## Background
A brand that sells pool equipment online wants a cordless robot that floats on a home pool and collects leaves, insects and pollen from the surface. It replaces daily work with a net. It travels by parcel and must run as it comes out of the carton. Leaks, jams and dead drives would bring it back.

## Goals
- Run unattended for 7 hours on a charge, at a mean draw of 8 W or less.
- Travel at 0.2 m/s or faster.
- Hold 1 kg of wet debris, and retain particles down to 0.25 mm.
- Follow walls and get out of corners without rubbing its body on tile or liner.
- Let the owner set it up for pools with shallow ledges, so that it doesn't strand on them.
- Be emptied without tools and without touching the debris.
- Dose chlorine from a standard tablet, 76 mm across and 30 mm thick.
- Let a failed propulsion drive be changed without opening the sealed electronics.

## Constraints
- Volume: 20,000 a year.
- Size as packed: at most 560 x 500 x 230 mm. Mass without debris: at most 5.5 kg.
- It is carried with one hand. The grip takes an upward pull of 200 N.
- Tipping it on paving while lifting it must not load the propulsion.
- Battery and electronics are protected to IP67.
- It lives in chlorinated water and full sun.
- Bathers, including children, may touch it while it runs. Moving parts must not injure them.
- It survives a 0.8 m drop in its carton.

## Design

**What has to float, and what has to flood**

Debris lies in the top few centimetres, so the collecting lip has to sit just under the surface and the basket behind it has to flood. Buoyancy must come from somewhere else. I carry 5 kg for the robot and 1 kg for wet leaves, so 59 N hangs on the handle. The 200 N pull is about 3.4 times that.

One option is a flat float under the whole robot. Five litres over a 507 x 454 mm plan is only about 22 mm thick, but it closes the basket's floor, which is its largest filter area. I put a float on each side instead, with the basket between them. The two tubs displace about 3.7 litres (230 cm² mean area x 81 mm x 2). The immersed pods, frame and box add the rest, and the hoods above hold about 2 litres in reserve. My draught estimates run from 85 to 96 mm, and I draw for 87. The floats are fine forward, because the battery sits aft.

Each float is an ASA tub and top, hot-plate welded on the rim and three bulkheads. A crack then floods one cell of four. Blow moulding would make a float in one piece, but without the bulkheads or accurate roller posts. At 20,000 a year injection moulds suit all the shells, and ASA stands the sun.

**Getting leaves in and keeping them in**

The mouth's sill rises to z 53, about 34 mm under water. Its wings reach out to the floats' bows, so it gathers from some 330 mm of surface instead of the throat's 170 mm. Forward motion alone lets leaves drift out whenever the robot stops or backs. A four-paddle rotor, 76 mm across, sweeps them in past the entrance and dips 19 mm.

The rotor hangs over the basket's front end. If it were fixed to the hull, the basket couldn't rise past it. So it runs in the basket's cheeks and comes out with the leaves, and its 25-tooth wheel drops into mesh with a 23-tooth pinion that stays behind. The 130 rpm gear motor turns it at about 120 rpm, a tip speed of 0.48 m/s, faster than the hull. Drag on a wet paddle, taken as solid although it has windows, is about ½ x 1000 x 1.5 x 0.0031 m² x 0.48² = 0.5 N, or 0.02 N m at the full 38 mm radius. The motor is rated at 0.1 N m, which leaves torque for twigs.

The basket is PP, with 180 micron woven PP welded over its floor and rear openings. A bail lifts it by hand, and its pivot lies over the full basket's centre of mass. A holder in the floor takes the chlorine tablet under a slotted cap.

**Moving and turning**

One propeller with a rudder has to push ahead to steer, which is no help in a corner. Two reversible propellers 144 mm apart turn the robot where it lies. Taking the whole width as a plate, drag at 0.3 m/s is ½ x 1000 x 1.2 x 0.454 x 0.087 x 0.3² = 2.1 N. I expect 1.5 N from each 60 mm propeller at 1,300 rpm, so 3 N in all, for 8 mN m each against a rated 15.

A dry motor would need a shaft seal, and 7 hours at that speed is about 550,000 turns a day under its lip. I use a potted stator in a flooded pod instead, with an encased magnet on a 5 mm 316 shaft in two water-lubricated bushes. There is no seal to wear. Each pod has its own plug under the hull.

**Walls, ledges and paving**

Four sealed 40 kHz transducers in the bow look for the wall. Four TPU-tyred rollers take contact when it comes. The rear pair is set closer together, so a wall that touches both rollers on one side lies about 6 degrees off the centreline and still clears the flank by more than 7 mm.

For ledges, four acetal bars slide down in two steps of 20 mm. Their feet then stand 10.5 or 30.5 mm below the keels and meet a ledge first. If one bar carries the loaded robot, its button bears 59 N on about 11 x 2 mm, or 2.7 MPa.

Lifted by the bow, the robot pivots on its stern. The floats therefore run on past the propellers as sealed heels. Their keels end at x -251, and the propeller guards end at x -230 and stay 2.5 mm off flat ground.

**The handle's load path**

The grip is part of the bow bridge, with its centre about x 236. The bridge's screws sit near x 177 and at x 213, so the pull hangs outside the pattern. The front pair takes 200 x 59 / 36 = 330 N, or 165 N each. They sit on two arms of the frame, each a channel 12.2 mm wide and 22 mm deep. At the arm's root, 44.5 mm back, the nominal stress is 7,300 N mm / 580 mm³ = 13 MPa. That is comfortable for ASA, but corners will see more.

**Keeping the electronics dry**

A 7.3 V, 7.8 Ah pack holds 57 Wh. It lies low in a dry box behind the basket, with the board above it. The box's cover squeezes a 2.5 mm silicone cord by 20% under ten screws. The switch, charging socket, lamps and vent are sealed into the rear wall. Outside leads end in sealed M8 connectors, three in that wall and two in the floor. The sonar and intake cables run aft above the water, held by combs on the frame. The intake motor has its own can, with an O-ring squeezed 25% and a lip seal on the shaft.

**Assembly and service**

The frame takes two pins for the lid's stays and the bridge first, then the intake drive, mouth, dry box and thrusters. Each float arrives with its rollers and side cover fitted, and slides on from the side. Then come the basket, lid, stern cap, bars, guards and propellers. To change a thruster, the owner's service shop takes off the propeller and its guard, unscrews the plug and removes the pod's four screws from below. The dry box stays shut.

**Check against the brief**

- Size: met, 507 x 454 x 208 mm with the bars stowed. Lowered bars make it 238 mm high.
- Mass: met on estimate. I budget 5 kg, and the pieces add up to about 4.7 kg.
- Seven hours: met on paper, 57 / 8 = 7.1 h at the full 8 W. An aged pack falls short unless the real draw is lower. To be tested.
- Speed: 0.3 m/s expected, to be tested with the draught.
- 1 kg of debris: the basket is designed for it. Trim when full is to be tested.
- 0.25 mm particles: missed. The mesh holds them, but the tablet's cap and the floor under it have 2.5 mm slots without mesh, and a gap of about 1.5 mm is left between the basket and the mouth. The same mesh must cover the slots under the tablet, and a soft lip on the basket's front edge must close the gap. How far the mesh slows the dosing, and whether its fine threads last under the tablet, is to be tested.
- Walls: met alongside, and ahead while it floats level. The bow rollers lead the bridge by only 3.6 mm, which a nose-down pitch of about 5 degrees uses up. Missed astern, where the cap stands 21 mm behind the rear rollers and touches first when the robot backs squarely into a wall. Up to about 34 degrees off square, a float's heel can touch before the roller. The rear rollers must move 25 mm aft on longer pads, which puts them 4 mm behind the cap and makes the robot 511 mm long. The transducers look out about 70 mm above the water, so a deck-level pool may give no echo.
- Corners and ledges: to be tested in pools.
- Emptying: met as to tools, since latch, lid, bail and the basket's snap-on lattice work by hand. Whether wet leaves tip out past the rotor without being touched is to be tested.
- Tablet: met. The holder is at least 78 mm across, with 32 mm under the cap's skirt.
- Drive change: met. Once the guards have grilles, the aft one comes off before the propeller.
- 200 N pull: to be tested. The sum above covers the frame's arms, not the grip or the screw bosses.
- Tipping on paving: met, the heels touch first.
- IP67: to be tested. The intake's lip seal runs on a turning shaft and wears.
- Chlorine and sun: to be tested. ASA stands the sun, but strong chlorine can attack the acetal hubs, gears and bars, and the 304 latch spring.
- Touch: a propeller tip stalls at 0.04 / 0.03 = 1.3 N and a paddle tip, through the gears, at 0.27 x 25 / 23 / 0.038 = 7.7 N. The guards are open at both ends, and opening the lid doesn't stop the rotor. The slide switch is the only stop. Fingers and long hair are to be tested. Each guard must get screwed-on grilles that keep out a child's finger at both ends and at the two screwdriver notches in its underside, and a magnet switch at the lid and a stall cut-out on the board must stop the drives. The grilles cost some thrust, more once leaves cling to them, and a twig may trip the cut-out. Both have to be measured over a full run.
- Carton drop: to be tested. Ribs under the lid hold the basket down if the parcel lands upside down.
- 20,000 a year: met by the choice of moulded shells and bought drives.

The model that follows doesn't have these changes yet. All of them hold up its release, and nobody should swim beside a trial robot until the grilles and cut-outs are in and have passed with a test finger and a hank of hair.

design.py (build123d, millimetres) builds the pieces and their assembly, and ends with product, the parts list, where each made piece names the folder of its shop programs. Its other words: bodies: what moves as one, the first standing still; joins: how the copies of a body hold; joints: a tree, each at 0 in the pose drawn; after: joints that move first; holds_by: the pair that keeps a setting, or hand, or load; lifted: off the floor for this move; stops: copies that meet at the end of a range; loops: pins that close a linkage; couples: gears, screws, belts and cables; followers: pushed along until they touch; springs: their two ends; cables: drawn only; order: each copy with the way it comes from, and how far; show: about six seconds of the product at work; comes_out: pulls right out; along: threaded on before the wire is fixed; limbs: a latch, tab or flap that bends as part of its piece; carries: the load of its use; yearly: how many are made in a year; spec: the ratings, loads, sizes and flows of such a product; drives: what moves each axis; tools: tool points with their payload; balances: it walks, flies, swims or balances. Part 1 of 4:

FILE: design.py
"""Cordless pool skimmer robot: twin floats, two stern thrusters, an intake rotor and a mesh basket under a windowed lid.

x points forward, y to port, z up from the keels. Handed pieces are drawn for port and mirrored.
An outline is a list of corners (u, v) or (u, v, radius)."""
import functools
import math

from build123d import *


# Mouldings and their screws
WALL, DRAFT, RIB_DRAFT = 2.5, 1, 0.6
SEAM, END_SEAM = 1.3, 2.2  # gaps beside the lid and at its ends
BIG, SMALL = 3.5, 2.9  # thread-forming screws ST3.5 and ST2.9
PILOT = {BIG: 2.8, SMALL: 2.3}
CLEAR = {BIG: 4.2, SMALL: 3.5}
BOSS = {BIG: 7.4, SMALL: 6.4}
PIN_D, STAY_PIN_D, PIN_L, PIN_GRIP, PIN_PLAY = 3, 4, 16, 14.2, 0.25  # plain clevis pins, each kept by an E-clip DIN 6799
PIN_HEAD, PIN_HEAD_T = {PIN_D: 5, STAY_PIN_D: 7}, 1
E_CLIP = {PIN_D: (2.3, 6, 0.6), STAY_PIN_D: (3.2, 7, 0.6), 5: (4, 9, 0.7)}  # by shaft: groove, outside, thickness

# Deck: one arc from stern to bow
DECK_R, DECK_X, DECK_Z = 2330, -200, 207.5

# Hull side: x, shoulder y, shoulder radius, chine y, foot y
HULL = [(-280, 116, 12, 153, 153), (-198, 128, 14, 170.5, 168.5), (-116, 138.5, 17, 183.5, 179.5), (-34, 148, 21, 192.5, 187.5),
        (48, 156, 24, 200, 193), (130, 160, 26, 205.5, 195), (212, 159, 27, 210.5, 195), (294, 154, 27, 215, 193)]
CHINE_Z, CHINE_R, FOOT_Z, HOLLOW, HOLLOW_R = 112, 18, 20, 2.5, 150
CROWN_Y, CROWN = 100, 1.2  # the top strip falls outward from here by this angle

# Lid
LID_REAR, LID_FRONT, LID_CORNER, LID_DEPTH = -167, 171, 31, 8
LID_SIDE = [(LID_REAR, 110, 1), (-20, 123.5, 2000), (85, 131, 1200)]
LID_HALF = [*LID_SIDE, (LID_FRONT, 131, LID_CORNER)]
WINDOW_HALF = [(-142, 66, 4), (-88, 91, 140), (-20, 100, 400), (148, 100.5, 15)]
BEVEL_HALF = [(-164, 68, 4), (-82, 110, 140), (5, 123.5, 400), (154, 108, 20)]
BEVEL_DEPTH, PANE_T, PANE_LAP = 5, 3, 4
TRIM = [(LID_REAR + 0.4, 69.5, 1.5), (-83, 111, 140), (-18, 121.4), (-18, 123.1), (LID_REAR + 0.4, 109.6, 1)]
TRIM_T, TRIM_SUNK, TRIM_PEGS = 1.4, 1, [(-158, 84), (-120, 105)]
SLIT_X, SLIT_Y, SLIT_W = (85, 141), 116.5, 2
HINGE_X, HINGE_R, TAB_Y, KNUCKLE, LID_OPEN = -180, 6, 45.5, 9.5, 110
TAB_SEAM, BEAM_Y, BEAM_LOW = 0.7, 101, 193  # the seam across the hinge tab; the rear rim is a deep beam from the tab to the stays
HINGE_Z = DECK_Z - HINGE_R
STAY_LID, STAY_FRAME, STAY_Y, STAY_W, STAY_T = (-112, 191), (-50, 182), 101.5, 11, 2.6  # the stays and their pins (x, z)

# Latch
LATCH_REAR, LATCH_Y, LATCH_T, LATCH_SWING = 164, 34, 2.6, 20
LATCH_X, LATCH_Z, LATCH_BACK, LATCH_FOOT, CHEEK_Y = 179.5, 171.5, 186.2, 147.5, 32.7
CATCH_Z, TRAY_Z, HOOK_DEPTH = 153, 167.5, 4.7  # the hook goes through a window in the wall of the handle opening
SPRING_X, SPRING_D, SPRING_WIRE, SPRING_FREE = 167.5, 7, 0.7, 14

# Side cover
NOTCH_TOP, NOTCH_LOW, NOTCH_FRONT, NOTCH_REAR = 103.5, 80, 199, -190
BOW_SEAM = [(158, 132.3, 70), (194, 152, 150), (231, 188, 60), (240, 210)]
TONGUE = [(-191, 123), (-191, 96, 50), (-179, 72, 8), (LID_REAR - END_SEAM, 72, 2)]
TRANSOM = [(-194, 225), (-196, 172, 120), (-223, 118, 20), (-224, 100)]
WAVE = [(190, 29, 20), (84, 29, 90), (44, 59, 70), (-102, 58, 35), (-140, 29, 35), (-208, 29, 15)]
SLOT = [(-106, 142, 5), (-88, 181, 32), (68, 178, 30), (99, 142, 9)]
SLOT_FLOOR_Y, SLOT_FLOOR_Z, SLOT_YAW, SLOT_TILT, PANEL_T = 163, 142, 7, 30, 1.5
STRIP_LOW, STRIP_LAP, STRIP_RIBS, STRIP_PITCH, STRIP_RIB = 18, 7, 6, 6.5, 4.2
COVER_SCREWS = [(204, 182.5, 116), (-192, 143, 114)]  # mouths of the bosses for the float's bow and stern fins
SKIRT_RIB = (-221, 150.6, 46, 66)  # x, y of its edge, z, z: the skirt's tail leans on the float's heel
COVER_TAB_X, COVER_TAB_Y, COVER_TAB_W, COVER_TAB_T = (-85, 118), 114.4, 16, 1.8  # tabs that are screwed down onto the frame
COVER_HOOK_X = -25

# Bow bridge: y, height of its top at NOSE_X, x of its face at NOSE_Z, radius between them
NOSE = [(0, 172.8, 245.5, 20), (45, 172.8, 243, 22), (90, 172.8, 236.5, 29), (120, 172.6, 231.5, 35), (145, 171, 226.5, 37),
        (160, 163, 224, 26), (175, 149, 225, 10), (190, 133, 233, 5), (210, 114, 241, 5), (240, 88, 252, 5)]
NOSE_X, NOSE_Z, NOSE_FALL, NOSE_LEAN = 200, 140, 10, 5
BRIDGE_LOW = [(80, 141, 3), (86, 131, 3), (158, 124, 60), (196, NOTCH_TOP, 20), (207.5, NOTCH_TOP)]
HANDLE_HALF = [(184.5, 93, 8), (219, 66, 60), (227, 18, 250)]
HANDLE_LOW, HANDLE_EDGE, LINER_SCREWS = 143.5, 1.5, [(231, -45), (234.5, 0), (231, 45)]
APRON_LOW, APRON_BEAD, APRON_PANEL = 138, 1.6, (39, 84, 157)  # the opening's rear wall: its lower edge, the bead there, and the panel (y, y, top) each side of the latch
PORTS, PORT_THROAT, PORT_FLARE = [(205, 103.5, 159.5), (196, 145, 158)], 20, 4.5  # the throat's middle; its diameter; the horn's half angle
SENSOR_D, SENSOR_L, SLEEVE_D, SLEEVE_LIP = 16, 11, 19, 1
SLEEVE_L = SENSOR_L + SLEEVE_LIP
GROOVES = [[(180, 101), (204, 91), (222, 72)], [(179, 109), (205, 99), (225, 81)], [(177, 116.5), (194, 111), (208, 103.5)],
           [(175, 124), (192, 118.5), (208, 110)], [(173, 131.5), (195, 124.5), (214, 115)], [(184, 137), (203, 130.5), (220, 121)],
           [(192, 143), (200, 140), (207, 136.5)]]
GROOVE_W, GROOVE_DEPTH = 4.4, 0.7
BRIDGE_SEAT, ARM_Y, ARM_W, ARM_Z, ARM_END, ARM_ROOT = 160, 123, 12.2, (131, 153), 218, 96  # the frame's shelf, and its arms under the shoulders
BRIDGE_SCREWS = [(178, 48, BRIDGE_SEAT), (178, 72, BRIDGE_SEAT), (176, ARM_Y, ARM_Z[1]), (213, ARM_Y, ARM_Z[1])]

# Stern cap: z, x of its corners, x of its back at CAP_BACK_Y, radius of its back
CAP = [(86, -251, -258, 600), (130, -248, -256, 550), (165, -242.5, -253, 450), (190, -232, -247, 340), (208, -216, -237, 260)]
CAP_LOW, CAP_Y, CAP_BACK_Y, CAP_CORNER = CAP[0][0], 122.6, 45, 7
CAP_EDGE, NOTCH_EDGE, CAP_PANEL_X, CAP_PANEL_Y = 6, 1.9, -195.5, 91
WELL_X, WELL_Y, WELL_Z = -202, 42.5, (122, 157.5)  # a well leads to the switch, socket and lamps in the dry box
WELL_KNEE, WELL_FLARE, WELL_SPLAY = -212, 35, 20  # aft of the box's rim its roof rises and its sides spread, for the hand and the eye
SWITCH_Y, SOCKET_Y, PANEL_Z, LAMP_Y, LAMP_Z, SWITCH_SCREWS, SWITCH_TRAVEL = -20, 13, 144, 34, (150, 133), 32, 6
SOCKET_NOSE, SOCKET_NECK, TETHER_GROOVE, TETHER_REACH, PULL_TAB = 8, (3.8, 5.6), (1.2, 2.8), 20, (3, 12, 14)  # the socket's captive cap
SWITCH_FACE, SWITCH_SLOT = (42, 15), (16, 7)
CAP_SCREWS = [(-200, 101, 192), (-246, 38, 107.5)]

# Guide rollers
ROLLERS, ROLLER_Z, ROLLER_D, ROLLER_H, HUB_D, TREAD_RIBS = [(227, 205), (-215, 159)], 87, 44, 12.5, 36, 48
TYRE_KEY, TYRE_KEY_Z, KEY_NOTCHES = 1.6, (4.5, 7.5), 8  # a notched rib round the hub keys the tyre both ways and against turning
SPINDLE_D, SPINDLE_TOP, ROLLER_PAD = 7, 9.2, 31  # the hub's spindle runs in a post on the float

# Floats: outlines at the weld, half way down and at the keel, and of the hood above; they are fine forward so that the robot
# floats level with its battery aft. They run on past the thrusters as two heels, which the robot tips on when it is lifted by
# its handle
WELD_Z, HOOD_Z, HOOD_R, BILGE_R, FLOAT_WALL = 83, 135, 7, 7, 3.5
WELD_RIB, BULKHEAD_X, BULKHEAD_T = 2, (-150, -35, 80), 2  # rim and bulkheads are hot-plate welded into four cells; drawn after the melt
SEAM_Z = WELD_Z - WELD_RIB
FLOAT_DECK = WELD_Z + WALL
TUB_TOP = [(-254, 111, 12), (88, 113, 150), (221, 174, 20), (230, 198, 8), (60, 195.5, 1500), (-100, 180, 1000), (-196, 164.3, 13), (-209, 151.5, 8), (-254, 148, 16)]
TUB_WAIST = [(-252.5, 112, 12), (-60, 114.5, 150), (202, 169, 18), (210, 192.5, 11), (57.5, 191.2, 1500), (-100, 177.2, 1000), (-196, 162.4, 13), (-209, 150.5, 8), (-252.5, 147, 16)]
TUB_KEEL = [(-251, 113, 12), (-130, 116, 150), (162, 163, 13), (170, 187, 13), (55, 187, 1500), (-100, 174.5, 1000), (-196, 160.5, 13), (-209, 149.5, 8), (-251, 146, 16)]
HOOD_FOOT = [(-186, 114, 10), (87, 114.5, 110), (142, 138.5, 10), (142, 196, 10), (60, 194, 1200), (-100, 178.5, 1200), (-186, 164.5, 10)]
HOOD_TOP = [(-184, 116, 10), (86, 116.5, 110), (140, 140, 10), (140, 181, 10), (60, 179.5, 1200), (-100, 163.5, 1200), (-184, 150, 10)]
EAR_X, EAR_Y = (-182, -78, 0, 72), 100
HEEL_LEDGE = (-188, -147, 103, 118, 3)  # the frame's side wall bears on it when a heel strikes the ground
BUTTRESS_X, BUTTRESS_TOP = (-166, -145, -78), 126  # ribs on the hood that lean on that wall, so that the float can't roll on its ears

# Centre frame
BAY_Y, FRAME_DRAFT, FRAME_REAR, FRAME_FRONT, FRONT_WALL_X = 106, 0.75, -192, 189, 166
FLOOR_Z, FLOOR_FRONT, LEDGE_Y, LEDGE_END = FLOAT_DECK + WALL, -104, 93, 84
REST_X, SEAT_X, BUMPER_Y = -70, 152, 75.5  # the basket lies on two ribs and two seats, and backs onto two bumpers
PILLAR_X, PILLAR_Y = (-165, -146), 98.5  # the dry box's cover leans on two pillars
STERN_FLOOR, STERN_RIB_Y, FRONT_STEP = [(FLOOR_FRONT, 108), (-248, 108, 4), (-254, 45, 600)], 86, 135
COMB_X, COMB_Y, COMB_Z = (70, -40, -178), 113, (141, 147)  # combs that hold the cables above the water

# Intake mouth: x, half width and height of its sill at the basket and at its throat
MOUTH, MOUTH_TOP, MOUTH_CHIN, MOUTH_SCREWS = [(163, 86, 50), (186, 88, 39.5)], 135.5, 180, [(110, 91), (110, 130)]
WING_TIP, WING_Z = (212, 166.4), (70, 100)  # wings reach from the throat to the floats' bows, above and below the waterline

# Basket and its lattice
BASKET_REAR, BASKET_FRONT, BASKET_Y, BASKET_LOW, BASKET_RIM, BASKET_WALL = -88, 162, 86, 10, 143, 2
RIM_Y, WAIST_Y, SHOE_X, LIP_Z, RAMP_X, MESH_T = 99, 93.5, 148, 50, 122, 0.3  # the rim is waisted beside the bail, and ends in two shoes
FLOOR_MESH = (-79, 119, -80, 80)
TABLET_X, TABLET_D, TABLET_H = 64, 79, 38  # takes a 76 x 30 mm chlorine tablet under its cap
LATTICE_Z, LATTICE_Y, LATTICE_FRONT, LATTICE_SHOULDER, LATTICE_NOSE_Y = 153, 91, 100, 86, 83
CELL, CELL_PITCH, CELL_X, T_SLOT_X, T_SLOT_Y = 27, 35, -39, 66, 44
HOOK_X = (-25, 70)  # the lattice's snap hooks
BAIL_X, BAIL_Z, BAIL_Y, BAIL_W, BAIL_SWING = 10, 128, (94.2, 97.6), 11, 78  # the bail's pivot lies over the full basket's centre of mass
GRIP_X, GRIP_Z, GRIP_WALL, HORN_Z = (147, 160), (150.5, 163.5), 3.2, 170.8
GRID, GRID_PITCH, VENT_W, VENT_PITCH, VENT_Z, REAR_MESH_SIZE = 17, 22, 11, 16, (28, 122), (148, 106)

# Intake rotor and its drive
ROTOR_X, ROTOR_Z, ROTOR_R, ROTOR_Y, ROTOR_POSE, PADDLE_CORNER = 126, 106, 38, 81, 45, 8
MODULE, WHEEL_TEETH, PINION_TEETH, GEAR_Y, GEAR_W, BACKLASH, BORE_PLAY = 1.5, 25, 23, 93, 8, 0.3, 0.06
PINION_X = ROTOR_X + MODULE * (WHEEL_TEETH + PINION_TEETH) / 2  # the pair meshes above the water, and presses the basket onto its seats
SHAFT_D, SHAFT_PLAY, SHAFT_FLAT, SHAFT_CHAMFER = 5, 0.04, 0.4, 0.3
STUB_L, STUB_IN, STUB_FLATS, STUB_PRESS = 38, 15.5, (14, 11.5), 0.1
CLIP_D, CLIP_GROOVE, STUB_GROOVES = E_CLIP[SHAFT_D][0], 0.75, (15.8, 35.6)
BUSH_D, BUSH_L, BUSH_FLANGE, BUSH_SEAT_Y = 7, 5, 11, 83.3  # polymer flanged bush 5 x 7 x 5
CAN_Y, CAN_BORE, CAN_L, CAN_FLANGE, CAN_EAR, CAP_TURN = 110, 28.4, 58, 38, 22.5, -40  # the cap's ears stand turned from the mounting ears
SPIGOT_D, SPIGOT_L, CAN_CORD, RING_SEAT_D, RING_SEAT_L = 28.2, 5.5, 2, 31.2, 3  # an O-ring 28 x 2 is squeezed 25% between the cap's spigot and the can's mouth
MOTOR_D, MOTOR_L, MOTOR_SHAFT, MOTOR_SHAFT_L, MOTOR_HOLES = 25, 45, 4, 20, 17  # 25 mm spur gear motor
HEADER_X, HEADER_W, HEADER_H = (5, 11), 12, 4.8  # the socket on its encoder, JST PH with 5 ways
HOUSING_X, HOUSING_W, HOUSING_PRESS = 3.2, 10.8, 0.1  # the lead's housing, which the socket holds by friction

# Thrusters
POD_X, POD_Y, POD_Z, POD_L, POD_EAR = -198, 72, 38, 36, 19.5
STATOR_D, STATOR_BORE, STATOR_END, MAGNET_D, MAGNET_L = 28, 15, 25, 14, 20
PYLON_W, PYLON_T, PYLON_L, PYLON_HEAD, SHIM = 9, 4.4, 29.5, 13.5, 0.5
LEAD_WAY_W, LEAD_WAY_R, LEAD_WAY_Z, LEAD_R, LEAD_ROOT = 11, 5.9, -17, 10.5, 8  # the window in the pod's nose that the lead's 10 mm plug goes through
PYLON_SCREWS, PYLON_FLANGE, PYLON_PAD = [(4, 20), (42, 8)], 3, 2  # ahead of the pod's mouth and to each side: a driver passes the pod from below
PROP_D, PROP_PITCH, PROP_HUB, PROP_SEAT, PROP_SHAFT_L, PROP_FLAT_L = 60, 36, 12, 21, 52, 8
PROP_THREAD = (2.5, 7, 9)  # M2.5: its depth, and the drill's
GUARD_X, GUARD_GAP, GUARD_SCREW = (-230, -203), 3, (-223, 24)

# Dry box
BOX_X, BOX_L, BOX_Y, BOX_SHOULDER, BOX_FLANGE, BOX_TOP = -154.5, 93, 80, 91.5, 171, 183
SUMP_L, SUMP_Y, SUMP_Z, STRIP_X = 65, 58, 66, 37.5
CORD, BOX_SCREW_OUT, BOX_RIM, BOX_RIM_T = 2.5, 9, 13, 3.2
PACK, PAD_T, BOARD_Z, BOARD_SIZE, BOARD_HOLE_Y, BOX_FOOT_Y = (56, 68, 38), 5, 118, (83, 112, 1.6), 50, 25
STRAP, PAD = (2 * STRIP_X + 9, 24, 1.5), (50, 22)
SHELF, SHELF_H = [(-145, 65, 2), (-97, 83, 1)], 0.8  # the raised field on the cover
GLAND_D, GLAND_L, GLAND_SEAL = 8, 15, 1.5  # gland, vent, socket and lamp: M8 x 1.25
JACK_D, JACK_FRONT, JACK_TAIL, PLUG_L = 10, 8, 9, 23  # sealed M8 connectors IEC 61076-2-104, panel thread M10 x 0.75
CABLE_D, LEAD_D, PIGTAIL_D, CORE_D, BEND = 4, 2, 3, 1, 10
FLOOR_JACK, JACK_Y, JACK_Z = (-138, 68), 64, (136, 154)  # thrusters below; vent, intake and the two sonars astern
PLUGS = {"battery": (-16.5, -44), "switch": (-26, -12), "lamp": (-26, 1), "charge lamp": (-26, 19), "charger": (-26, 40), "intake": (-16.5, 18),
         "port sonar": (16.5, 24), "starboard sonar": (16.5, -24), "port thruster": (16.5, 44), "starboard thruster": (16.5, -44)}  # from the board's middle

# Anti-stranding bars
BARS = [(37, 101.5), (-120, 101.5)]
BAR_W, BAR_T, BAR_L, BAR_STEP, BAR_TRAVEL, GUIDE_L, GUIDE_SCREWS = 20, 6, 76, 20, 40, 68, 20
BUTTON_Z, BUTTON_W, BUTTON_L, BUTTON_H, BUTTON_PRESS = -11, 11, 10, 2.6, 6  # z: its square upper face
TONGUE_W, TONGUE_ROOT, TONGUE_TIP = 12, -44, -8


def tan(degrees):
    return math.tan(math.radians(degrees))


def deck_z(x):
    return DECK_Z - DECK_R + math.sqrt(DECK_R ** 2 - (x - DECK_X) ** 2)


def both(half):
    """The whole outline from its port half."""
    return [*half, *((c[0], -c[1], *c[2:]) for c in reversed(half))]


def across(half):
    """The whole front-view outline from its port half."""
    return [*half, *((-c[0], *c[1:]) for c in reversed(half))]


def pairs(places):
    return [(p[0], side * p[1], *p[2:]) for p in places for side in (1, -1)]


def oblong(u0, u1, v0, v1, r=0):
    return [(u0, v0, r), (u1, v0, r), (u1, v1, r), (u0, v1, r)]


def bends(corners):
    """Each corner with its ways in and out, its turn, and its radius, cut down to what its sides have room for."""
    spots = [Vector(c[0], c[1]) for c in corners]
    sides = [b - a for a, b in zip(spots, spots[1:] + spots[:1])]
    turns = [math.atan2(sides[k - 1].cross(s).Z, sides[k - 1].dot(s)) for k, s in enumerate(sides)]
    radii = [c[2] if len(c) > 2 else 0 for c in corners]
    reach = [r * math.tan(abs(t) / 2) for r, t in zip(radii, turns)]
    room = [min(1, 0.96 * s.length / (reach[k] + reach[(k + 1) % len(sides)] + 1e-9)) for k, s in enumerate(sides)]
    return [(p, sides[k - 1].normalized(), sides[k].normalized(), turns[k], radii[k] * min(room[k - 1], room[k])) for k, p in enumerate(spots)]


def inset(corners, by):
    """The outline moved inward (outward if negative)."""
    rows = bends(corners)
    by *= math.copysign(1, sum(row[3] for row in rows))
    moved = [p + Vector(-(a + b).Y, (a + b).X) * (by / (1 + a.dot(b))) for p, a, b, _, _ in rows]
    return [(q.X, q.Y, r and max(r - by * math.copysign(1, turn), 0.3)) for q, (_, _, _, turn, r) in zip(moved, rows)]


def outline(corners, level, axis="z"):
    """The closed wire at that level along the axis (or at the height that level gives for each x)."""
    def spot(p):
        w = level(p.X) if callable(level) else level
        return {"z": (p.X, p.Y, w), "y": (p.X, w, p.Y), "x": (w, p.X, p.Y)}[axis]
    rows = [(p - a * (t := r * math.tan(abs(turn) / 2)), p + (b - a).normalized() * (r / math.cos(turn / 2) - r) if t else None, p + b * t) for p, a, b, turn, r in bends(corners)]
    edges = []
    for (start, middle, end), after in zip(rows, rows[1:] + rows[:1]):
        if middle is not None:
            edges.append(Edge.make_three_point_arc(spot(start), spot(middle), spot(end)))
        edges.append(Edge.make_spline([spot(end + (after[0] - end) * k / 2) for k in range(3)]) if callable(level) else Edge.make_line(spot(end), spot(after[0])))
    return Wire(edges)


def prism(corners, start, end, draft=0, axis="z"):
    """The outline at start, drawn along the axis to end; its sides lean in by the draft."""
    if draft:
        return Solid.make_loft([outline(corners, start, axis), outline(inset(corners, abs(end - start) * tan(draft)), end, axis)], ruled=True)
    return Solid.extrude(Face(outline(corners, start, axis)), Vector(*(float(axis == a) for a in "xyz")) * (end - start))


def block(x0, x1, y0, y1, z0, z1):
    return prism(oblong(x0, x1, y0, y1), z0, z1)


def rod(start, end, d, draft=0):
    """A round post, d across at start, that narrows by the draft."""
    way = Vector(end) - Vector(start)
    base = Plane(start, z_dir=way)
    return Solid.make_cone(d / 2, d / 2 - way.length * tan(draft), way.length, base) if draft else Solid.make_cylinder(d / 2, way.length, base)


def post(x, y, start, end, d, draft=0):
    return rod((x, y, start), (x, y, end), d, draft)


def boss(x, y, tip, root, screw):
    return post(x, y, tip, root, BOSS[screw], -RIB_DRAFT)


def pilot(mouth, floor, screw):
    """The cored hole for a thread-forming screw."""
    return rod(mouth, floor, PILOT[screw], RIB_DRAFT - 0.1)


def turned(profile):
    """The outline (radius, z) revolved about z."""
    return Solid.revolve(Face(outline(profile, 0, "y")), 360, Axis.Z)


def flatted(d, flat, start, end):
    """A round along z with a flat of that depth on its +x side."""
    return post(0, 0, start, end, d) - block(d / 2 - flat, d, -d, d, min(start, end) - 1, max(start, end) + 1)


def hexagon(flats, start, end):
    r = flats / math.sqrt(3)
    return prism([(r * math.cos(k * math.pi / 3), r * math.sin(k * math.pi / 3)) for k in range(6)], start, end)


def starboard(shape):
    return shape.mirror(Plane.XZ)


def twice(*shapes):
    return [copy for shape in shapes for copy in (shape, starboard(shape))]


def under_deck(drop):
    """All that lies under the deck's arc, lowered by drop."""
    arc = [(x, -260, deck_z(x) - drop) for x in (-300, 0, 300)]
    rest = [arc[2], (300, -260, -60), (-300, -260, -60), arc[0]]
    return Solid.extrude(Face(Wire([Edge.make_three_point_arc(*arc), *(Edge.make_line(a, b) for a, b in zip(rest, rest[1:]))])), (0, 520, 0))


def deck_layer(corners, top, bottom, draft=0):
    """The plan outline between two depths under the deck."""
    return (prism(corners, 150, 215, draft) & under_deck(top)) - under_deck(bottom)


# ---------------------------------------------------------------- hull sides
@functools.cache
def hull(depth):
    """The port side's smooth body, depth under its skin: top strip, shoulder, hollow flank, chine and skirt."""
    sections = []
    for x, shoulder, radius, chine, foot in HULL:
        top = [(y, deck_z(x) - (y - CROWN_Y) * tan(CROWN)) for y in (30, shoulder)]
        waist = (shoulder + 0.6 * (chine - shoulder) - HOLLOW, CHINE_Z + 0.4 * (top[1][1] - CHINE_Z))
        heel = (foot - (chine - foot) * (FOOT_Z + 30) / (CHINE_Z - FOOT_Z), -30)
        corners = inset([top[0], (*top[1], radius), (*waist, HOLLOW_R), (chine, CHINE_Z, CHINE_R), heel, (30, -30)], depth)
        sections.append(outline(corners, x, "x"))
    return Solid.make_loft(sections)


def ahead_of_transom(depth):
    return prism(inset([*TRANSOM, (-290, 100), (-290, -50), (310, -50), (310, 225)], depth + 1.5), 230, 20, -1.3, "y")


COVER_EDGE = [*TONGUE, (LID_REAR - END_SEAM, LID_SIDE[0][1] + SEAM), *((x, y + SEAM, r) for x, y, r in LID_SIDE[1:]), *BOW_SEAM]
COVER_PLAN = [(-300, TONGUE[0][1]), *COVER_EDGE, (270, 265), (-300, 265)]
COVER_SIDE = [(260, 220), (260, NOTCH_TOP), (NOTCH_FRONT, NOTCH_TOP, 2), (NOTCH_FRONT, NOTCH_LOW, 2), (216, NOTCH_LOW, 3), (215, 54, 30), *WAVE,
              (-230, 50, 30), (-225, NOTCH_LOW, 3), (NOTCH_REAR, NOTCH_LOW, 2), (NOTCH_REAR, NOTCH_TOP, 2), (-250, NOTCH_TOP), (-250, 220)]
SLOT_FLOOR = Plane((0, SLOT_FLOOR_Y, SLOT_FLOOR_Z), x_dir=(1, tan(SLOT_YAW), 0), z_dir=(-tan(SLOT_YAW), 1, tan(SLOT_TILT)))


def slot_body(grow, lift=0):
    """The grip slot, grown by so much, from outside down to lift above its floor."""
    return prism(inset(SLOT, -grow - 0.8), 200, 115, DRAFT, "y") & block(-200, 200, -90, 90, lift, 120).moved(SLOT_FLOOR.location)


COVER_TABS = [(x, COVER_TAB_Y, round(deck_z(x + COVER_TAB_W / 2) - LID_DEPTH - WALL - 0.6, 1)) for x in COVER_TAB_X]  # z: under the screw's head


@functools.cache
def make_port_cover():
    hook_z = deck_z(COVER_HOOK_X + 12) - LID_DEPTH - WALL - 0.3
    rib_x, rib_y, *rib_z = SKIRT_RIB
    with BuildPart() as cover:
        add(hull(0) & ahead_of_transom(0))
        add(hull(WALL) & ahead_of_transom(WALL), mode=Mode.SUBTRACT)
        add(prism(COVER_PLAN, -40, 230), mode=Mode.INTERSECT)
        add(prism(COVER_SIDE, 20, 240, axis="y"), mode=Mode.INTERSECT)
        # the slot's wall, the screw bosses and tabs, the skirt's rib, and a hook under the frame's flange
        inside = [slot_body(2.2), *(rod((x, y, z), (x, 215, z), BOSS[BIG], -RIB_DRAFT) for x, y, z in COVER_SCREWS),
                  prism(oblong(rib_x - 0.65, rib_x + 0.65, *rib_z), rib_y, 180, -0.5, "y"),
                  prism(oblong(COVER_HOOK_X - 12, COVER_HOOK_X + 12, hook_z - 1.6, hook_z), 120, 160, -RIB_DRAFT, "y"),
                  *(prism(oblong(x - COVER_TAB_W / 2, x + COVER_TAB_W / 2, z - COVER_TAB_T + 0.06, z - 0.06), y - 4.2, 180, -0.5, "y") for x, y, z in COVER_TABS)]
        add([feature & hull(WALL / 2) for feature in inside])
        add(slot_body(0, -1), mode=Mode.SUBTRACT)
        add([pilot((x, y, z), (x, y + 40, z), BIG) & hull(WALL + 0.3) for x, y, z in COVER_SCREWS], mode=Mode.SUBTRACT)
        add([post(x, y, z + 1, z - 3, CLEAR[BIG]) for x, y, z in COVER_TABS], mode=Mode.SUBTRACT)
    return cover.part


def make_starboard_cover():
    return starboard(make_port_cover())


def panel_outline():
    on_floor = [(SLOT_FLOOR.to_local_coords(Vector(x, SLOT_FLOOR_Y + x * tan(SLOT_YAW) - (z - SLOT_FLOOR_Z) * tan(SLOT_TILT), z)), r) for x, z, r in SLOT]
    return inset([(round(p.X), round(p.Y), r) for p, r in on_floor], -2.6)


def make_slot_panel():
    with BuildPart() as panel:
        add(prism(panel_outline(), 0, PANEL_T))
    return panel.part


def wave_band(above, below):
    """Side outline between two copies of the cover's wavy edge."""
    line = [(WAVE[0][0] + 20, WAVE[0][1]), *WAVE[1:-1], (WAVE[-1][0] - 20, WAVE[-1][1])]
    return [*((c[0], c[1] + above, *c[2:]) for c in line), *((c[0], c[1] + below, *c[2:]) for c in reversed(line))]


@functools.cache
def make_port_strip():
    limits = prism(oblong(WAVE[-1][0] + 2, WAVE[0][0] - 6, STRIP_LOW, 90, 2), 150, 210, axis="y")
    with BuildPart() as strip:
        add(prism(wave_band(STRIP_LAP, -50), 140, 220, axis="y") & limits & hull(WALL + 0.03))
        ribs = [prism(wave_band(-0.7 - k * STRIP_PITCH, -0.7 - k * STRIP_PITCH - STRIP_RIB), 140, 220, axis="y") for k in range(STRIP_RIBS)]
        add(Compound(ribs) & block(WAVE[-1][0] + 4, WAVE[0][0] - 8, 145, 215, STRIP_LOW + 0.8, 90) & hull(0.5))
        add(hull(WALL + 2), mode=Mode.SUBTRACT)
    return strip.part


def make_starboard_strip():
    return starboard(make_port_strip())


# ---------------------------------------------------------------- bow bridge
def nose_row(y):
    """NOSE at any y, on curves through its rows."""
    rows = [(-NOSE[1][0], *NOSE[1][1:]), *NOSE, tuple(2 * a - b for a, b in zip(NOSE[-1], NOSE[-2]))]
    k = max(i for i in range(1, len(rows) - 2) if rows[i][0] <= abs(y))
    a, b, c, d = rows[k - 1:k + 3]
    t, span = (abs(y) - b[0]) / (c[0] - b[0]), c[0] - b[0]
    return [(1 + 2 * t) * (1 - t) ** 2 * b[i] + t * t * (3 - 2 * t) * c[i]
            + span * t * (1 - t) * ((1 - t) * (c[i] - a[i]) / (c[0] - a[0]) - t * (d[i] - b[i]) / (d[0] - b[0])) for i in (1, 2, 3)]


@functools.cache
def nose(depth):
    """The bow's smooth body, depth under its skin."""
    sections = []
    for y in range(-225, 226, 15):
        (top, face, radius), before, after = nose_row(y), nose_row(y - 1), nose_row(y + 1)
        top -= depth * math.hypot(1, (after[0] - before[0]) / 2, tan(NOSE_FALL))
        face -= depth * math.hypot(1, (after[1] - before[1]) / 2)
        x = (face + (NOSE_Z - top - NOSE_X * tan(NOSE_FALL)) * tan(NOSE_LEAN)) / (1 - tan(NOSE_FALL) * tan(NOSE_LEAN))
        rear, low = 120 - depth, 60 - depth
        corners = [(rear, top + (NOSE_X - rear) * tan(NOSE_FALL)), (x, top + (NOSE_X - x) * tan(NOSE_FALL), max(radius, 5) - depth),
                   (face + (NOSE_Z - low) * tan(NOSE_LEAN), low), (rear, low)]
        sections.append(outline(corners, y, "y"))
    return Solid.make_loft(sections)


HANDLE = both(HANDLE_HALF)
BRIDGE_FRONT = across([*BRIDGE_LOW, (BRIDGE_LOW[-1][0], 200)])
LID_PLAN = both(LID_HALF)


def behind_bridge(grow):
    """What the lid and the side covers take of the bow's plan."""
    return [prism(inset(LID_PLAN, -END_SEAM - grow), 40, 220), block(100, 158 + grow, -260, 260, 40, 220),
            *twice(prism(inset([(100, BOW_SEAM[0][1]), *BOW_SEAM, (270, 265), (100, 265)], -0.5 - grow), 40, 220))]


def groove(spots):
    spine = Edge.make_three_point_arc(*((x, y, 140) for x, y in spots))
    return Solid.extrude(Face(Wire([spine]).offset_2d(GROOVE_W / 2)), (0, 0, 50))


def port_horn(x, y, z, grow=0):
    """A sensor port's cone, from its throat forward."""
    return rod((x, y, z), (x + 36, y, z), PORT_THROAT + 2 * grow, -PORT_FLARE)


def catch_window(grow=0, rear=180):
    return prism(oblong(-LATCH_Y - 1.5 - grow, LATCH_Y + 1.5 + grow, LATCH_FOOT - 0.7 - grow, CATCH_Z + grow), HANDLE_HALF[0][0] + 1.2, rear, axis="x")


@functools.cache
def make_bridge():
    wall_x, wall_y, _ = HANDLE_HALF[0]
    bead = [(wall_x, APRON_LOW), (wall_x + 0.7 + APRON_BEAD, APRON_LOW), (wall_x + 0.6 + APRON_BEAD, APRON_LOW + 2.8, 1.2), (wall_x, APRON_LOW + 3)]
    with BuildPart() as bridge:
        add(nose(0) & prism(BRIDGE_FRONT, 130, 270, axis="x"))
        add(nose(WALL), mode=Mode.SUBTRACT)
        add(behind_bridge(0), mode=Mode.SUBTRACT)
        # the wall round the handle opening, deepest at the rear
        collar = prism(inset(HANDLE, -WALL), 180, APRON_LOW, DRAFT) - block(198, 260, -100, 100, 130, HANDLE_LOW)
        # sensor tubes and screw bosses
        tubes = [port_horn(x, y, z, 2) + rod((x, y, z), (x - SLEEVE_L - 1.5, y, z), PORT_THROAT + 4, RIB_DRAFT)
                 + prism(oblong(y - 1, y + 1, z + 10, 180), x - 5, x + 20, -RIB_DRAFT, "x") for x, y, z in pairs(PORTS)]
        bosses = [*(boss(x, y, z, 180, BIG) for x, y, z in pairs(BRIDGE_SCREWS)), *(boss(x, y, HANDLE_LOW + 4, 175, SMALL) for x, y in LINER_SCREWS)]
        webs = [prism(oblong(x + 2, 183.5, y - 2.4, y + 2.4), z + 1, 180, -RIB_DRAFT) for x, y, z in pairs(BRIDGE_SCREWS[:2])]
        add(collar.fuse(*tubes, *bosses, *webs) & nose(WALL / 2))
        # only the rubber sleeve touches the bridge: the throat is wider than the transducer
        ports = [port_horn(x, y, z) + rod((x + 1, y, z), (x - 3, y, z), SENSOR_D + 0.8) + rod((x - 1.5, y, z), (x - 15, y, z), SLEEVE_D - 0.4, -RIB_DRAFT) for x, y, z in pairs(PORTS)]
        pilots = [*(pilot((x, y, z), (x, y, (BRIDGE_SEAT if x < NOSE_X else z) + 11.2), BIG) for x, y, z in pairs(BRIDGE_SCREWS)),
                  *(pilot((x, y, HANDLE_LOW + 4), (x, y, 161), SMALL) for x, y in LINER_SCREWS)]
        latch_gap = prism(oblong(165, 190, -LATCH_Y - 0.8, LATCH_Y + 0.8), TRAY_Z - WALL - 0.6, 190, -DRAFT)
        opening = prism(HANDLE, 181, 130, DRAFT)
        add([opening, latch_gap, catch_window(), *ports, *pilots], mode=Mode.SUBTRACT)
        fillet([e for e in bridge.edges() if all((e @ t).Z > TRAY_Z - 1 and opening.shell().distance_to(e @ t) < 0.01 for t in (0, 0.5, 1))], HANDLE_EDGE)
        panels = twice(prism(oblong(wall_x - 0.5, wall_x + 1.4, *APRON_PANEL[:2]), APRON_LOW + 1, APRON_PANEL[2], DRAFT))
        add(prism(bead, -wall_y, wall_y, axis="y").fuse(*panels) & prism(inset(HANDLE, -1), 180, 130, DRAFT))
        add(Compound(twice(*map(groove, GROOVES))) - nose(GROOVE_DEPTH), mode=Mode.SUBTRACT)
    return bridge.part


def make_handle_liner():  # closes the handle from below
    low = HANDLE_LOW - WALL
    with BuildPart() as liner:
        add(block(200, 260, -70, 70, low, HANDLE_LOW) & nose(WALL + 0.4))
        add(prism(inset(HANDLE, 0.5), 130, 150), mode=Mode.SUBTRACT)
        add([post(x, y, HANDLE_LOW, HANDLE_LOW + 4, 10, 3) for x, y in LINER_SCREWS])
        add([post(x, y, low, HANDLE_LOW + 1.5, 7, 2) for x, y in LINER_SCREWS], mode=Mode.SUBTRACT)
        add([post(x, y, low, HANDLE_LOW + 4, CLEAR[SMALL]) for x, y in LINER_SCREWS], mode=Mode.SUBTRACT)
    return liner.part


# ---------------------------------------------------------------- lid and latch
WINDOW = both(WINDOW_HALF)


def above_bevel(drop):
    """The room over the bevel that runs from the lid's top down to the window."""
    rims = [outline(inset(both(BEVEL_HALF), -0.8), lambda x: deck_z(x) + 0.3 - drop), outline(inset(WINDOW, 0.8), lambda x: deck_z(x) - BEVEL_DEPTH - 0.2 - drop)]
    return Solid.make_loft([rims[0].moved(Pos(0, 0, 20)), *rims], ruled=True)


def latch_turned(x, z):
    """Where a point of the latch stands when it is pressed."""
    p = Vector(x - LATCH_X, z - LATCH_Z).rotate(Axis.Z, LATCH_SWING)
    return LATCH_X + p.X, LATCH_Z + p.Y


LATCH_UNDER = (deck_z(LATCH_REAR) + 0.3, deck_z(LATCH_BACK) + 0.3)
LUG_Y = CHEEK_Y - PIN_GRIP + 0.3
SPRING_L = round(deck_z(SPRING_X + SPRING_D / 2) + 0.3 - TRAY_Z, 1)


@functools.cache
def make_lid():
    tab = [(LID_REAR + 2.1, DECK_Z - 0.35), (HINGE_X - HINGE_R, DECK_Z - 0.1, HINGE_R - 0.1), (HINGE_X - HINGE_R - 0.1, HINGE_Z - 4, 1), (LID_REAR + 2, HINGE_Z - 4), (LID_REAR + 2, DECK_Z - 2)]
    lug = [(LATCH_X - 4.1, TRAY_Z - 1), (LATCH_X - 3.8, LATCH_Z + 3.8, 3.7), (LATCH_X + 3.8, LATCH_Z + 3.8, 3.7), (LATCH_X + 4.1, TRAY_Z - 1)]
    cheek = [(HINGE_X, HINGE_Z + 3), (HINGE_X, HINGE_Z - 3.9), (LID_REAR - 2, BEAM_LOW), (LID_REAR + 2, BEAM_LOW), (LID_REAR + 2, HINGE_Z + 3)]
    stop_x, stop_z = latch_turned(LATCH_REAR + 2, LATCH_UNDER[0] - 0.33)
    (ear_x, ear_z), low = STAY_LID, TRAY_Z - WALL
    ear = [(LID_REAR + 2, 208), (LID_REAR + 2, BEAM_LOW), (ear_x - 20, BEAM_LOW), (ear_x - 4, ear_z - 5, 8), (ear_x + 5, ear_z - 5, 4), (ear_x + 11, ear_z + 5), (ear_x + 11, 208)]
    with BuildPart() as lid:
        add(prism(inset(LID_PLAN, -0.3), 165, 215, 0.8) & under_deck(0))
        add(above_bevel(0), mode=Mode.SUBTRACT)
        room = (prism(inset(LID_PLAN, 2), 160, 215, 0.8) & under_deck(WALL + 0.3)) - above_bevel(WALL + 0.1)
        add(room - prism(inset(WINDOW, -2.6), 160, 215, -RIB_DRAFT), mode=Mode.SUBTRACT)
        add(prism(WINDOW, 215, 160, RIB_DRAFT), mode=Mode.SUBTRACT)
        add(under_deck(LID_DEPTH), mode=Mode.SUBTRACT)
        # hinge tab, cored between its two knuckles
        add(prism(tab, -TAB_Y, TAB_Y, axis="y") - prism(oblong(HINGE_X - 3.4, LID_REAR - 0.1, KNUCKLE - TAB_Y, TAB_Y - KNUCKLE, 1), 194, DECK_Z - 2.8, 2)
            - twice(prism(oblong(HINGE_X + 4, LID_REAR - 0.2, TAB_Y - KNUCKLE - 3, TAB_Y - 3.3, 1), 194, DECK_Z - 2.9, 2)))
        add(block(LID_REAR - 0.9, LID_REAR + 0.3, -TAB_Y - 1, TAB_Y + 1, deck_z(LID_REAR) - TAB_SEAM, 210), mode=Mode.SUBTRACT)
        # the beam under the rear rim, and a cheek from it to each knuckle
        add(prism(oblong(LID_REAR + 0.15, LID_REAR + 3.6, -BEAM_Y, BEAM_Y), DECK_Z, BEAM_LOW, RIB_DRAFT) & under_deck(2))
        add(twice(prism(cheek, TAB_Y - 5, TAB_Y, axis="y") & prism(oblong(-200, -140, TAB_Y - 3.4, TAB_Y - 0.1), DECK_Z - 3, BEAM_LOW - 1, RIB_DRAFT)))
        add(twice(rod((HINGE_X, TAB_Y + 1, HINGE_Z), (HINGE_X, TAB_Y - KNUCKLE - 1, HINGE_Z), PIN_D + PIN_PLAY)), mode=Mode.SUBTRACT)
        # ears for the stays' pins, and ribs that keep the basket down
        ears = [prism(ear, y - 4, y + 1, axis="y") & prism(oblong(LID_REAR, ear_x + 13, y - 2.8, y + 0.1), 205, 185, RIB_DRAFT) for y in (STAY_Y - 0.2, STAY_Y - 8.6)]
        keeper = prism(oblong(WINDOW_HALF[-1][0] + 5, FRONT_WALL_X - 1, BAIL_Y[0] + 0.4, BAIL_Y[1] - 0.4), 182, 169, RIB_DRAFT) - under_deck(LID_DEPTH)
        add((Compound(twice(*ears, keeper)) & under_deck(1.6)) - above_bevel(1.6))
        add(twice(rod((ear_x, STAY_Y + 1, ear_z), (ear_x, STAY_Y - 13, ear_z), STAY_PIN_D + PIN_PLAY)), mode=Mode.SUBTRACT)
        # seats for the silver trims, and the two slits
        add(twice(prism(inset(TRIM, -0.9), 190, 215) - under_deck(TRIM_SUNK)), mode=Mode.SUBTRACT)
        add([post(x, y, 195, 210, 3.1) for x, y in pairs(TRIM_PEGS)], mode=Mode.SUBTRACT)
        add(twice(prism(oblong(*SLIT_X, SLIT_Y - SLIT_W / 2, SLIT_Y + SLIT_W / 2, 0.9), 170, 200) - under_deck(1.2)), mode=Mode.SUBTRACT)
        # tray under the latch, with lugs, spring peg and stops
        add(prism(oblong(LATCH_REAR - 5.6, LID_FRONT - 0.4, -LATCH_Y - 2.8, LATCH_Y + 2.8), low, 182, -RIB_DRAFT) & under_deck(1))
        add(prism(oblong(LATCH_REAR - 3.1, 190, -LATCH_Y - 0.5, LATCH_Y + 0.5), TRAY_Z, 190, -RIB_DRAFT), mode=Mode.SUBTRACT)
        add(block(LID_FRONT - 2, LATCH_BACK, 3.2 - CHEEK_Y, CHEEK_Y - 3.2, low, TRAY_Z))
        add(twice(prism(lug, CHEEK_Y - 3.4, LUG_Y, axis="y"), post(stop_x + 1.2, 14, stop_z, TRAY_Z - 1, 2.4, -2)))
        add(post(SPRING_X, 0, TRAY_Z - 1, TRAY_Z + 5, SPRING_D - 2 * SPRING_WIRE - 0.6, 2))
        add(twice(rod((LATCH_X, LATCH_Y, LATCH_Z), (LATCH_X, LUG_Y - 1, LATCH_Z), PIN_D + PIN_PLAY),
                  block(LATCH_X - 3.5, LATCH_X + 3.5, LUG_Y - 4, LUG_Y, low - 1, TRAY_Z + 1)), mode=Mode.SUBTRACT)  # the pins' clips go in from below
    return lid.part


STAY_SHUT = Vector(STAY_FRAME) - Vector(STAY_LID)  # from pin to pin, as (x, z)
STAY_OPEN = Vector(STAY_FRAME) - Vector(HINGE_X, HINGE_Z) - (Vector(STAY_LID) - Vector(HINGE_X, HINGE_Z)).rotate(Axis.Z, LID_OPEN)
KEYHOLE = round(STAY_SHUT.length) - 9


def make_lid_stay():  # the end of its slot stops the lid; the keyhole lets it off the frame's pin
    slot, start, end = STAY_PIN_D + 0.3, KEYHOLE, round(STAY_OPEN.length - 0.15, 1)
    with BuildPart() as stay:
        with BuildSketch():
            SlotCenterPoint((end / 2, 0), (end + 1, 0), STAY_W)
            with Locations((start, 0)):
                Circle(STAY_W / 2 + 1)
                Circle(PIN_HEAD[STAY_PIN_D] / 2 + 0.2, mode=Mode.SUBTRACT)
            SlotCenterPoint(((start + end) / 2, 0), (end, 0), slot, mode=Mode.SUBTRACT)
            Circle(slot / 2, mode=Mode.SUBTRACT)
        extrude(amount=STAY_T)
    return stay.part


def make_window():
    with BuildPart() as pane:
        add(deck_layer(inset(WINDOW, -PANE_LAP), LID_DEPTH, LID_DEPTH + PANE_T))
    return pane.part


@functools.cache
def make_port_trim():
    with BuildPart() as trim:
        add(deck_layer(TRIM, TRIM_SUNK - TRIM_T, TRIM_SUNK))
        add([post(x, y, deck_z(x) - 0.5, deck_z(x) - 3.4, 2.9) for x, y in TRIM_PEGS])  # locating pegs
    return trim.part


def make_starboard_trim():
    return starboard(make_port_trim())


def make_latch():  # the hook's face stands square to the line from the pivot, so a pull on the lid doesn't open it
    front, (rear_z, front_z) = LATCH_BACK + LATCH_T, LATCH_UNDER
    side = [(LATCH_REAR, rear_z), (LATCH_REAR, rear_z + LATCH_T, 0.8), (front, front_z + LATCH_T - 0.4, 2), (front, LATCH_FOOT, 0.8),
            (LATCH_BACK + 0.4, LATCH_FOOT), (LATCH_BACK - HOOK_DEPTH, CATCH_Z - 1.7), (LATCH_BACK - HOOK_DEPTH, CATCH_Z - 1), (LATCH_BACK, CATCH_Z + 0.1), (LATCH_BACK, front_z, 0.5)]
    cheek = [(LATCH_X - 3.8, front_z + 2.5), (LATCH_X - 3.8, LATCH_Z - 3.4, 3), (LATCH_BACK + 1, LATCH_Z - 3.6), (LATCH_BACK + 1, front_z + 1)]
    with BuildPart() as latch:
        add(prism(side, -LATCH_Y, LATCH_Y, axis="y"))
        add(twice(prism(cheek, CHEEK_Y - 4, LATCH_Y, axis="y") & prism(oblong(CHEEK_Y - 3.05, CHEEK_Y, 160, 190), front, LATCH_REAR, RIB_DRAFT, "x")))
        add(prism(both([(LATCH_REAR - 0.1, LATCH_Y, 5), (LATCH_REAR + 36, LATCH_Y - 36 * tan(RIB_DRAFT))]), 140, 190), mode=Mode.INTERSECT)
        add(rod((LATCH_X, -40, LATCH_Z), (LATCH_X, 40, LATCH_Z), PIN_D + PIN_PLAY), mode=Mode.SUBTRACT)
    return latch.part


# ---------------------------------------------------------------- stern cap
CAP_PLAN = both([(LID_REAR - END_SEAM, TONGUE[2][1] - 0.6), *((x - 0.6, y - 0.5, *r) for x, y, *r in TONGUE[2:0:-1]), (TONGUE[0][0] - 0.6, 140), (-290, 140)])

WELL_MOUTH_Y = WELL_Y + (WELL_KNEE - CAP[0][2]) * tan(WELL_SPLAY) + 3


def well(grow, front=WELL_X):
    """The well, grown by so much, from its front end out through the stern."""
    knee, sections = WELL_KNEE + grow * tan(WELL_FLARE / 2), []
    for x in (front, knee, -282):
        aft = max(knee - x, 0)
        corners = across([(WELL_Y + aft * tan(WELL_SPLAY) + (z - WELL_Z[1]) * tan(DRAFT), z, 4) for z in (WELL_Z[0], WELL_Z[1] + aft * tan(WELL_FLARE))])
        sections.append(outline(inset(corners, -grow - (front - x) * tan(DRAFT)), x, "x"))
    return Solid.make_loft(sections, ruled=True)

@functools.cache
def stern(depth):
    """The stern's body, depth under its skin."""
    sections = []
    for below, (z, corner, back, radius) in zip([CAP[0], *CAP], CAP):
        y, slant = CAP_Y - (z - CAP_LOW) * tan(DRAFT), depth * (math.hypot(1, (corner - below[1]) / max(z - below[0], 1)) - 1)
        sections.append(outline(inset(both([(-150, y), (corner + slant, y, CAP_CORNER), (back + slant / 2, CAP_BACK_Y, radius)]), depth), z - depth * (z == CAP_LOW)))
    with BuildPart() as body:
        add(Solid.make_loft(sections) & under_deck(depth))
        fillet([e for e in body.edges() if e.bounding_box().min.Z > 200 and e.center().X < -160], CAP_EDGE - depth)
    return body.part


@functools.cache
def make_stern_cap():
    notch = HINGE_X - HINGE_R * tan(LID_OPEN / 2 + 4)  # the open lid's tab stays 8 degrees short of this edge
    ceiling = [(x, DECK_Z - WALL + (x - HINGE_X) * tan(RIB_DRAFT)) for x in (-270, WELL_X, LID_REAR)]  # drafted over the well
    with BuildPart() as cap:
        add(stern(0))
        add(stern(WALL) - prism([*ceiling[::2], (LID_REAR, 215), (-270, 215)], -WELL_MOUTH_Y - 1, WELL_MOUTH_Y + 1, axis="y"), mode=Mode.SUBTRACT)
        add(prism([*ceiling[1:], (LID_REAR, 200), (WELL_X, 200)], -WELL_MOUTH_Y - 1, WELL_MOUTH_Y + 1, axis="y"), mode=Mode.SUBTRACT)
        add(prism(CAP_PLAN, 70, 220), mode=Mode.INTERSECT)
        add(block(CAP_PANEL_X, -160, -CAP_PANEL_Y, CAP_PANEL_Y, 200, 215) - block(notch - 2.5, -160, -TAB_Y - 3, TAB_Y + 3, 199, 216) - under_deck(0.6), mode=Mode.SUBTRACT)
        add(prism(both([(notch, TAB_Y + 1), (notch + 30, TAB_Y + 1 + 30 * tan(RIB_DRAFT))]), 195, 215), mode=Mode.SUBTRACT)
        fillet([e for e in cap.edges().filter_by(Axis.Y) if abs(e.center().X - notch) < 0.01 and e.center().Z > DECK_Z - 1], NOTCH_EDGE)
        # the well and the screw bosses
        add(well(2.2) & stern(WALL / 2))
        add([boss(x, y, z, z + 14, BIG) & stern(0.8) for x, y, z in pairs(CAP_SCREWS)])
        add(well(0), mode=Mode.SUBTRACT)
        add([pilot((x, y, z), (x, y, z + 11.5), BIG) for x, y, z in pairs(CAP_SCREWS)], mode=Mode.SUBTRACT)
    return cap.part


# ---------------------------------------------------------------- guide rollers
SPINDLE_END = WELD_Z - ROLLER_Z - 0.4


@functools.cache
def make_roller_hub():
    r, top, (low, high) = HUB_D / 2, ROLLER_H - 1, TYRE_KEY_Z
    with BuildPart() as hub:
        add(turned([(0, SPINDLE_TOP), (r - 2.3, SPINDLE_TOP), (r - 2.1, 0), (r - 0.1, 0), (r, low), (r + TYRE_KEY, low), (r + TYRE_KEY - 0.05, high), (r, high),
                    (r - 0.1, ROLLER_H, 0.6), (r - 2.3, ROLLER_H, 0.8), (r - 2.7, top), (0, top)]))
        with PolarLocations(r + TYRE_KEY + 0.5, KEY_NOTCHES, 180 / KEY_NOTCHES):
            add(post(0, 0, low, high, 4), mode=Mode.SUBTRACT)
        add(post(0, 0, SPINDLE_TOP, SPINDLE_END, SPINDLE_D, RIB_DRAFT))
        add(pilot((0, 0, SPINDLE_END), (0, 0, SPINDLE_TOP), SMALL), mode=Mode.SUBTRACT)
    return hub.part


@functools.cache
def make_roller_tyre():  # a seam runs round its top, next to the hub's rim
    r, hub, seam = ROLLER_D / 2, HUB_D / 2, ROLLER_H - 0.8
    with BuildPart() as tyre:
        add(turned([(hub - 1, 0), (r, 0, 1.5), (r, ROLLER_H, 1.5), (hub + 1.2, ROLLER_H, 0.6), (hub + 0.9, seam), (hub - 1, seam)]))
        add(make_roller_hub(), mode=Mode.SUBTRACT)
        with PolarLocations(r + 0.2, TREAD_RIBS):
            add(post(0, 0, -1, ROLLER_H - 3, 1.6), mode=Mode.SUBTRACT)
    return tyre.part


# ---------------------------------------------------------------- floats
def between(lower, upper, share):
    return [tuple(a + (b - a) * share for a, b in zip(p, q)) for p, q in zip(lower, upper)]


def tub_plan(z):
    """The tub's outline at any height, on parabolas through its three rows."""
    share = z / SEAM_Z
    return between(between(TUB_KEEL, TUB_WAIST, 2 * share), between(TUB_WAIST, TUB_TOP, 2 * share - 1), share)


def tub_body(depth):
    with BuildPart() as body:
        add(Solid.make_loft([outline(inset(tub_plan(z), depth * 1.05), z) for z in (depth, depth + SEAM_Z / 2, depth + SEAM_Z)]))
        fillet(body.edges().group_by(Axis.Z)[0], BILGE_R - depth)
    return body.part


def hood_body(depth):
    high = HOOD_Z - WELD_Z - 1
    with BuildPart() as body:
        add(Solid.make_loft([outline(inset(between(HOOD_TOP, HOOD_FOOT, down / high), depth * 1.05), HOOD_Z - down) for down in (depth, depth + high)], ruled=True))
        fillet(body.edges().group_by(Axis.Z)[-1], HOOD_R - depth)
    return body.part


def bulkheads(end):
    """Walls across the float, from the seam to that height."""
    return [prism(oblong(x - BULKHEAD_T / 2, x + BULKHEAD_T / 2, 100, 220), SEAM_Z, end, -0.5) for x in BULKHEAD_X]


@functools.cache
def make_port_tub():
    with BuildPart() as tub:
        add(tub_body(0))
        add(tub_body(FLOAT_WALL) - bulkheads(0), mode=Mode.SUBTRACT)
    return tub.part


def make_starboard_tub():
    return starboard(make_port_tub())


@functools.cache
def make_port_float_top():
    (x, y, z), (fin_x, fin_y, fin_z) = COVER_SCREWS
    (bow_x, bow_y), (stern_x, stern_y), pad = *ROLLERS, ROLLER_Z - 0.6
    bulkhead = [(165, WELD_Z + 1), (196, WELD_Z + 1), (195, 118, 4), (180, 132, 4), (166, 132, 3)]
    with BuildPart() as top:
        add(prism(inset(TUB_TOP, -1.5), WELD_Z, FLOAT_DECK))
        add([prism(oblong(ear - 8, ear + 8, EAR_Y - 6, 118, 4), WELD_Z, FLOAT_DECK) for ear in EAR_X])
        add(prism(oblong(*HEEL_LEDGE), WELD_Z, FLOAT_DECK))
        add([post(rx, ry, WELD_Z, pad, ROLLER_PAD) for rx, ry in ROLLERS])
        add([prism(oblong(bow_x - 22, bow_x, bow_y - 22, bow_y - 2, 3), WELD_Z, pad), prism(oblong(stern_x - 5, stern_x + 17, stern_y - 30, stern_y, 4), WELD_Z, pad)])
        add(hood_body(0))
        add([prism(oblong(rib - 1.3, rib + 1.3, BAY_Y + WALL + 0.15, 120), FLOAT_DECK - 1, BUTTRESS_TOP, FRAME_DRAFT) for rib in BUTTRESS_X])
        add(hood_body(FLOAT_WALL), mode=Mode.SUBTRACT)
        # the weld rib and the bulkheads end in one plane for the hot plate
        add(prism(TUB_TOP, SEAM_Z, WELD_Z) - prism(inset(TUB_TOP, FLOAT_WALL), SEAM_Z, WELD_Z))
        add(Compound(bulkheads(HOOD_Z)) & (hood_body(FLOAT_WALL / 2) + prism(inset(TUB_TOP, 1), SEAM_Z, WELD_Z + 1)))
        # posts for the rollers, the bow bulkhead, and the two fins that the side cover is screwed to
        add([post(rx, ry, ROLLER_Z + SPINDLE_TOP - 0.05, pad, SPINDLE_D + 4.6, -RIB_DRAFT) for rx, ry in ROLLERS])
        add(prism(bulkhead, x - 8, x - 3, axis="x") & prism(oblong(x - 7.2, x - 4.2, 100, 220), WELD_Z, 140, RIB_DRAFT))
        add(prism(oblong(x - 6, x + 5.5, y - WALL - 0.3, y + 0.3), WELD_Z + 1, z + 6, RIB_DRAFT))
        add(prism(oblong(fin_x - 5.5, fin_x + 9, fin_y - WALL - 0.3, fin_y + 0.3), WELD_Z + 1, fin_z + 6, RIB_DRAFT))
        add([rod((sx, sy - 5, sz), (sx, sy + 2, sz), CLEAR[BIG]) for sx, sy, sz in COVER_SCREWS], mode=Mode.SUBTRACT)
        add([post(ear, EAR_Y, WELD_Z, FLOAT_DECK, CLEAR[BIG]) for ear in EAR_X], mode=Mode.SUBTRACT)
        add([post(rx, ry, ROLLER_Z + SPINDLE_TOP, WELD_Z, SPINDLE_D + 0.3, RIB_DRAFT) for rx, ry in ROLLERS], mode=Mode.SUBTRACT)
    return top.part


def make_starboard_float_top():
    return starboard(make_port_float_top())


# ---------------------------------------------------------------- basket lattice
LATTICE = both([(BASKET_REAR + 1, LATTICE_Y, 7), (LATTICE_SHOULDER, LATTICE_Y, 1), (LATTICE_SHOULDER, LATTICE_NOSE_Y, 0.8), (LATTICE_FRONT, LATTICE_NOSE_Y, 3)])


@functools.cache
def make_lattice():
    under, half = LATTICE_Z - BASKET_WALL, CELL / 2
    cells = [(CELL_X + i * CELL_PITCH, j * (CELL_PITCH + 1.5)) for i in range(3) for j in range(-2, 3)] + [(CELL_X + 3 * CELL_PITCH, 0)]
    tee = [(-10, -2.2, 1), (10, -2.2, 1), (10, 2.2, 1), (3.5, 2.2, 0.5), (3.5, 23, 1), (-3.5, 23, 1), (-3.5, 2.2, 0.5), (-10, 2.2, 1)]
    hook = [(LATTICE_Y - 1.8, under + 1), (LATTICE_Y - 0.1, under + 1), (LATTICE_Y - 0.3, BASKET_RIM - 2.5), (LATTICE_Y + 0.6, BASKET_RIM - 3.4),
            (LATTICE_Y + 0.6, BASKET_RIM - 3.9), (LATTICE_Y - 0.7, BASKET_RIM - 7), (LATTICE_Y - 1.6, BASKET_RIM - 7)]
    with BuildPart() as lattice:
        add(prism(LATTICE, BASKET_RIM, LATTICE_Z, DRAFT))
        fillet(lattice.edges().group_by(Axis.Z)[-1], 0.6)
        add(prism(inset(LATTICE, 1.7), BASKET_RIM, under, DRAFT), mode=Mode.SUBTRACT)
        with BuildSketch(Plane.XY.offset(under)):
            with Locations(*cells):
                RectangleRounded(CELL, CELL, 2)
            with Locations(*((CELL_X - half - 17.5, j * (CELL_PITCH + 1.5)) for j in range(-2, 3))):
                RectangleRounded(17, CELL, 2)
        extrude(amount=BASKET_WALL, mode=Mode.SUBTRACT)
        add(twice(prism([(T_SLOT_X + x, T_SLOT_Y + y, r) for x, y, r in tee], under, LATTICE_Z)), mode=Mode.SUBTRACT)
        add([prism(oblong(32 * j - 13, 32 * j + 13, BASKET_RIM + 2.4, under - 0.6, 1.8), LATTICE_FRONT - 4, LATTICE_FRONT + 1, axis="x") for j in range(-2, 3)], mode=Mode.SUBTRACT)
        for x in HOOK_X:  # snap hooks that let go over a 45 degree ramp
            add(twice(prism(oblong(x - 7, x + 7, LATTICE_Y - 5, LATTICE_Y + 5), BASKET_RIM, under, DRAFT)), mode=Mode.SUBTRACT)
            add(twice(prism(hook, x - 5, x + 5, axis="x") & prism(oblong(x - 4.6, x + 4.6, 80, 100), BASKET_RIM - 8, LATTICE_Z, -RIB_DRAFT)))
    return lattice.part


# ---------------------------------------------------------------- centre frame
def bay_y(z):
    """The inner face of the frame's side wall."""
    return BAY_Y + (z - FLOAT_DECK) * tan(FRAME_DRAFT)
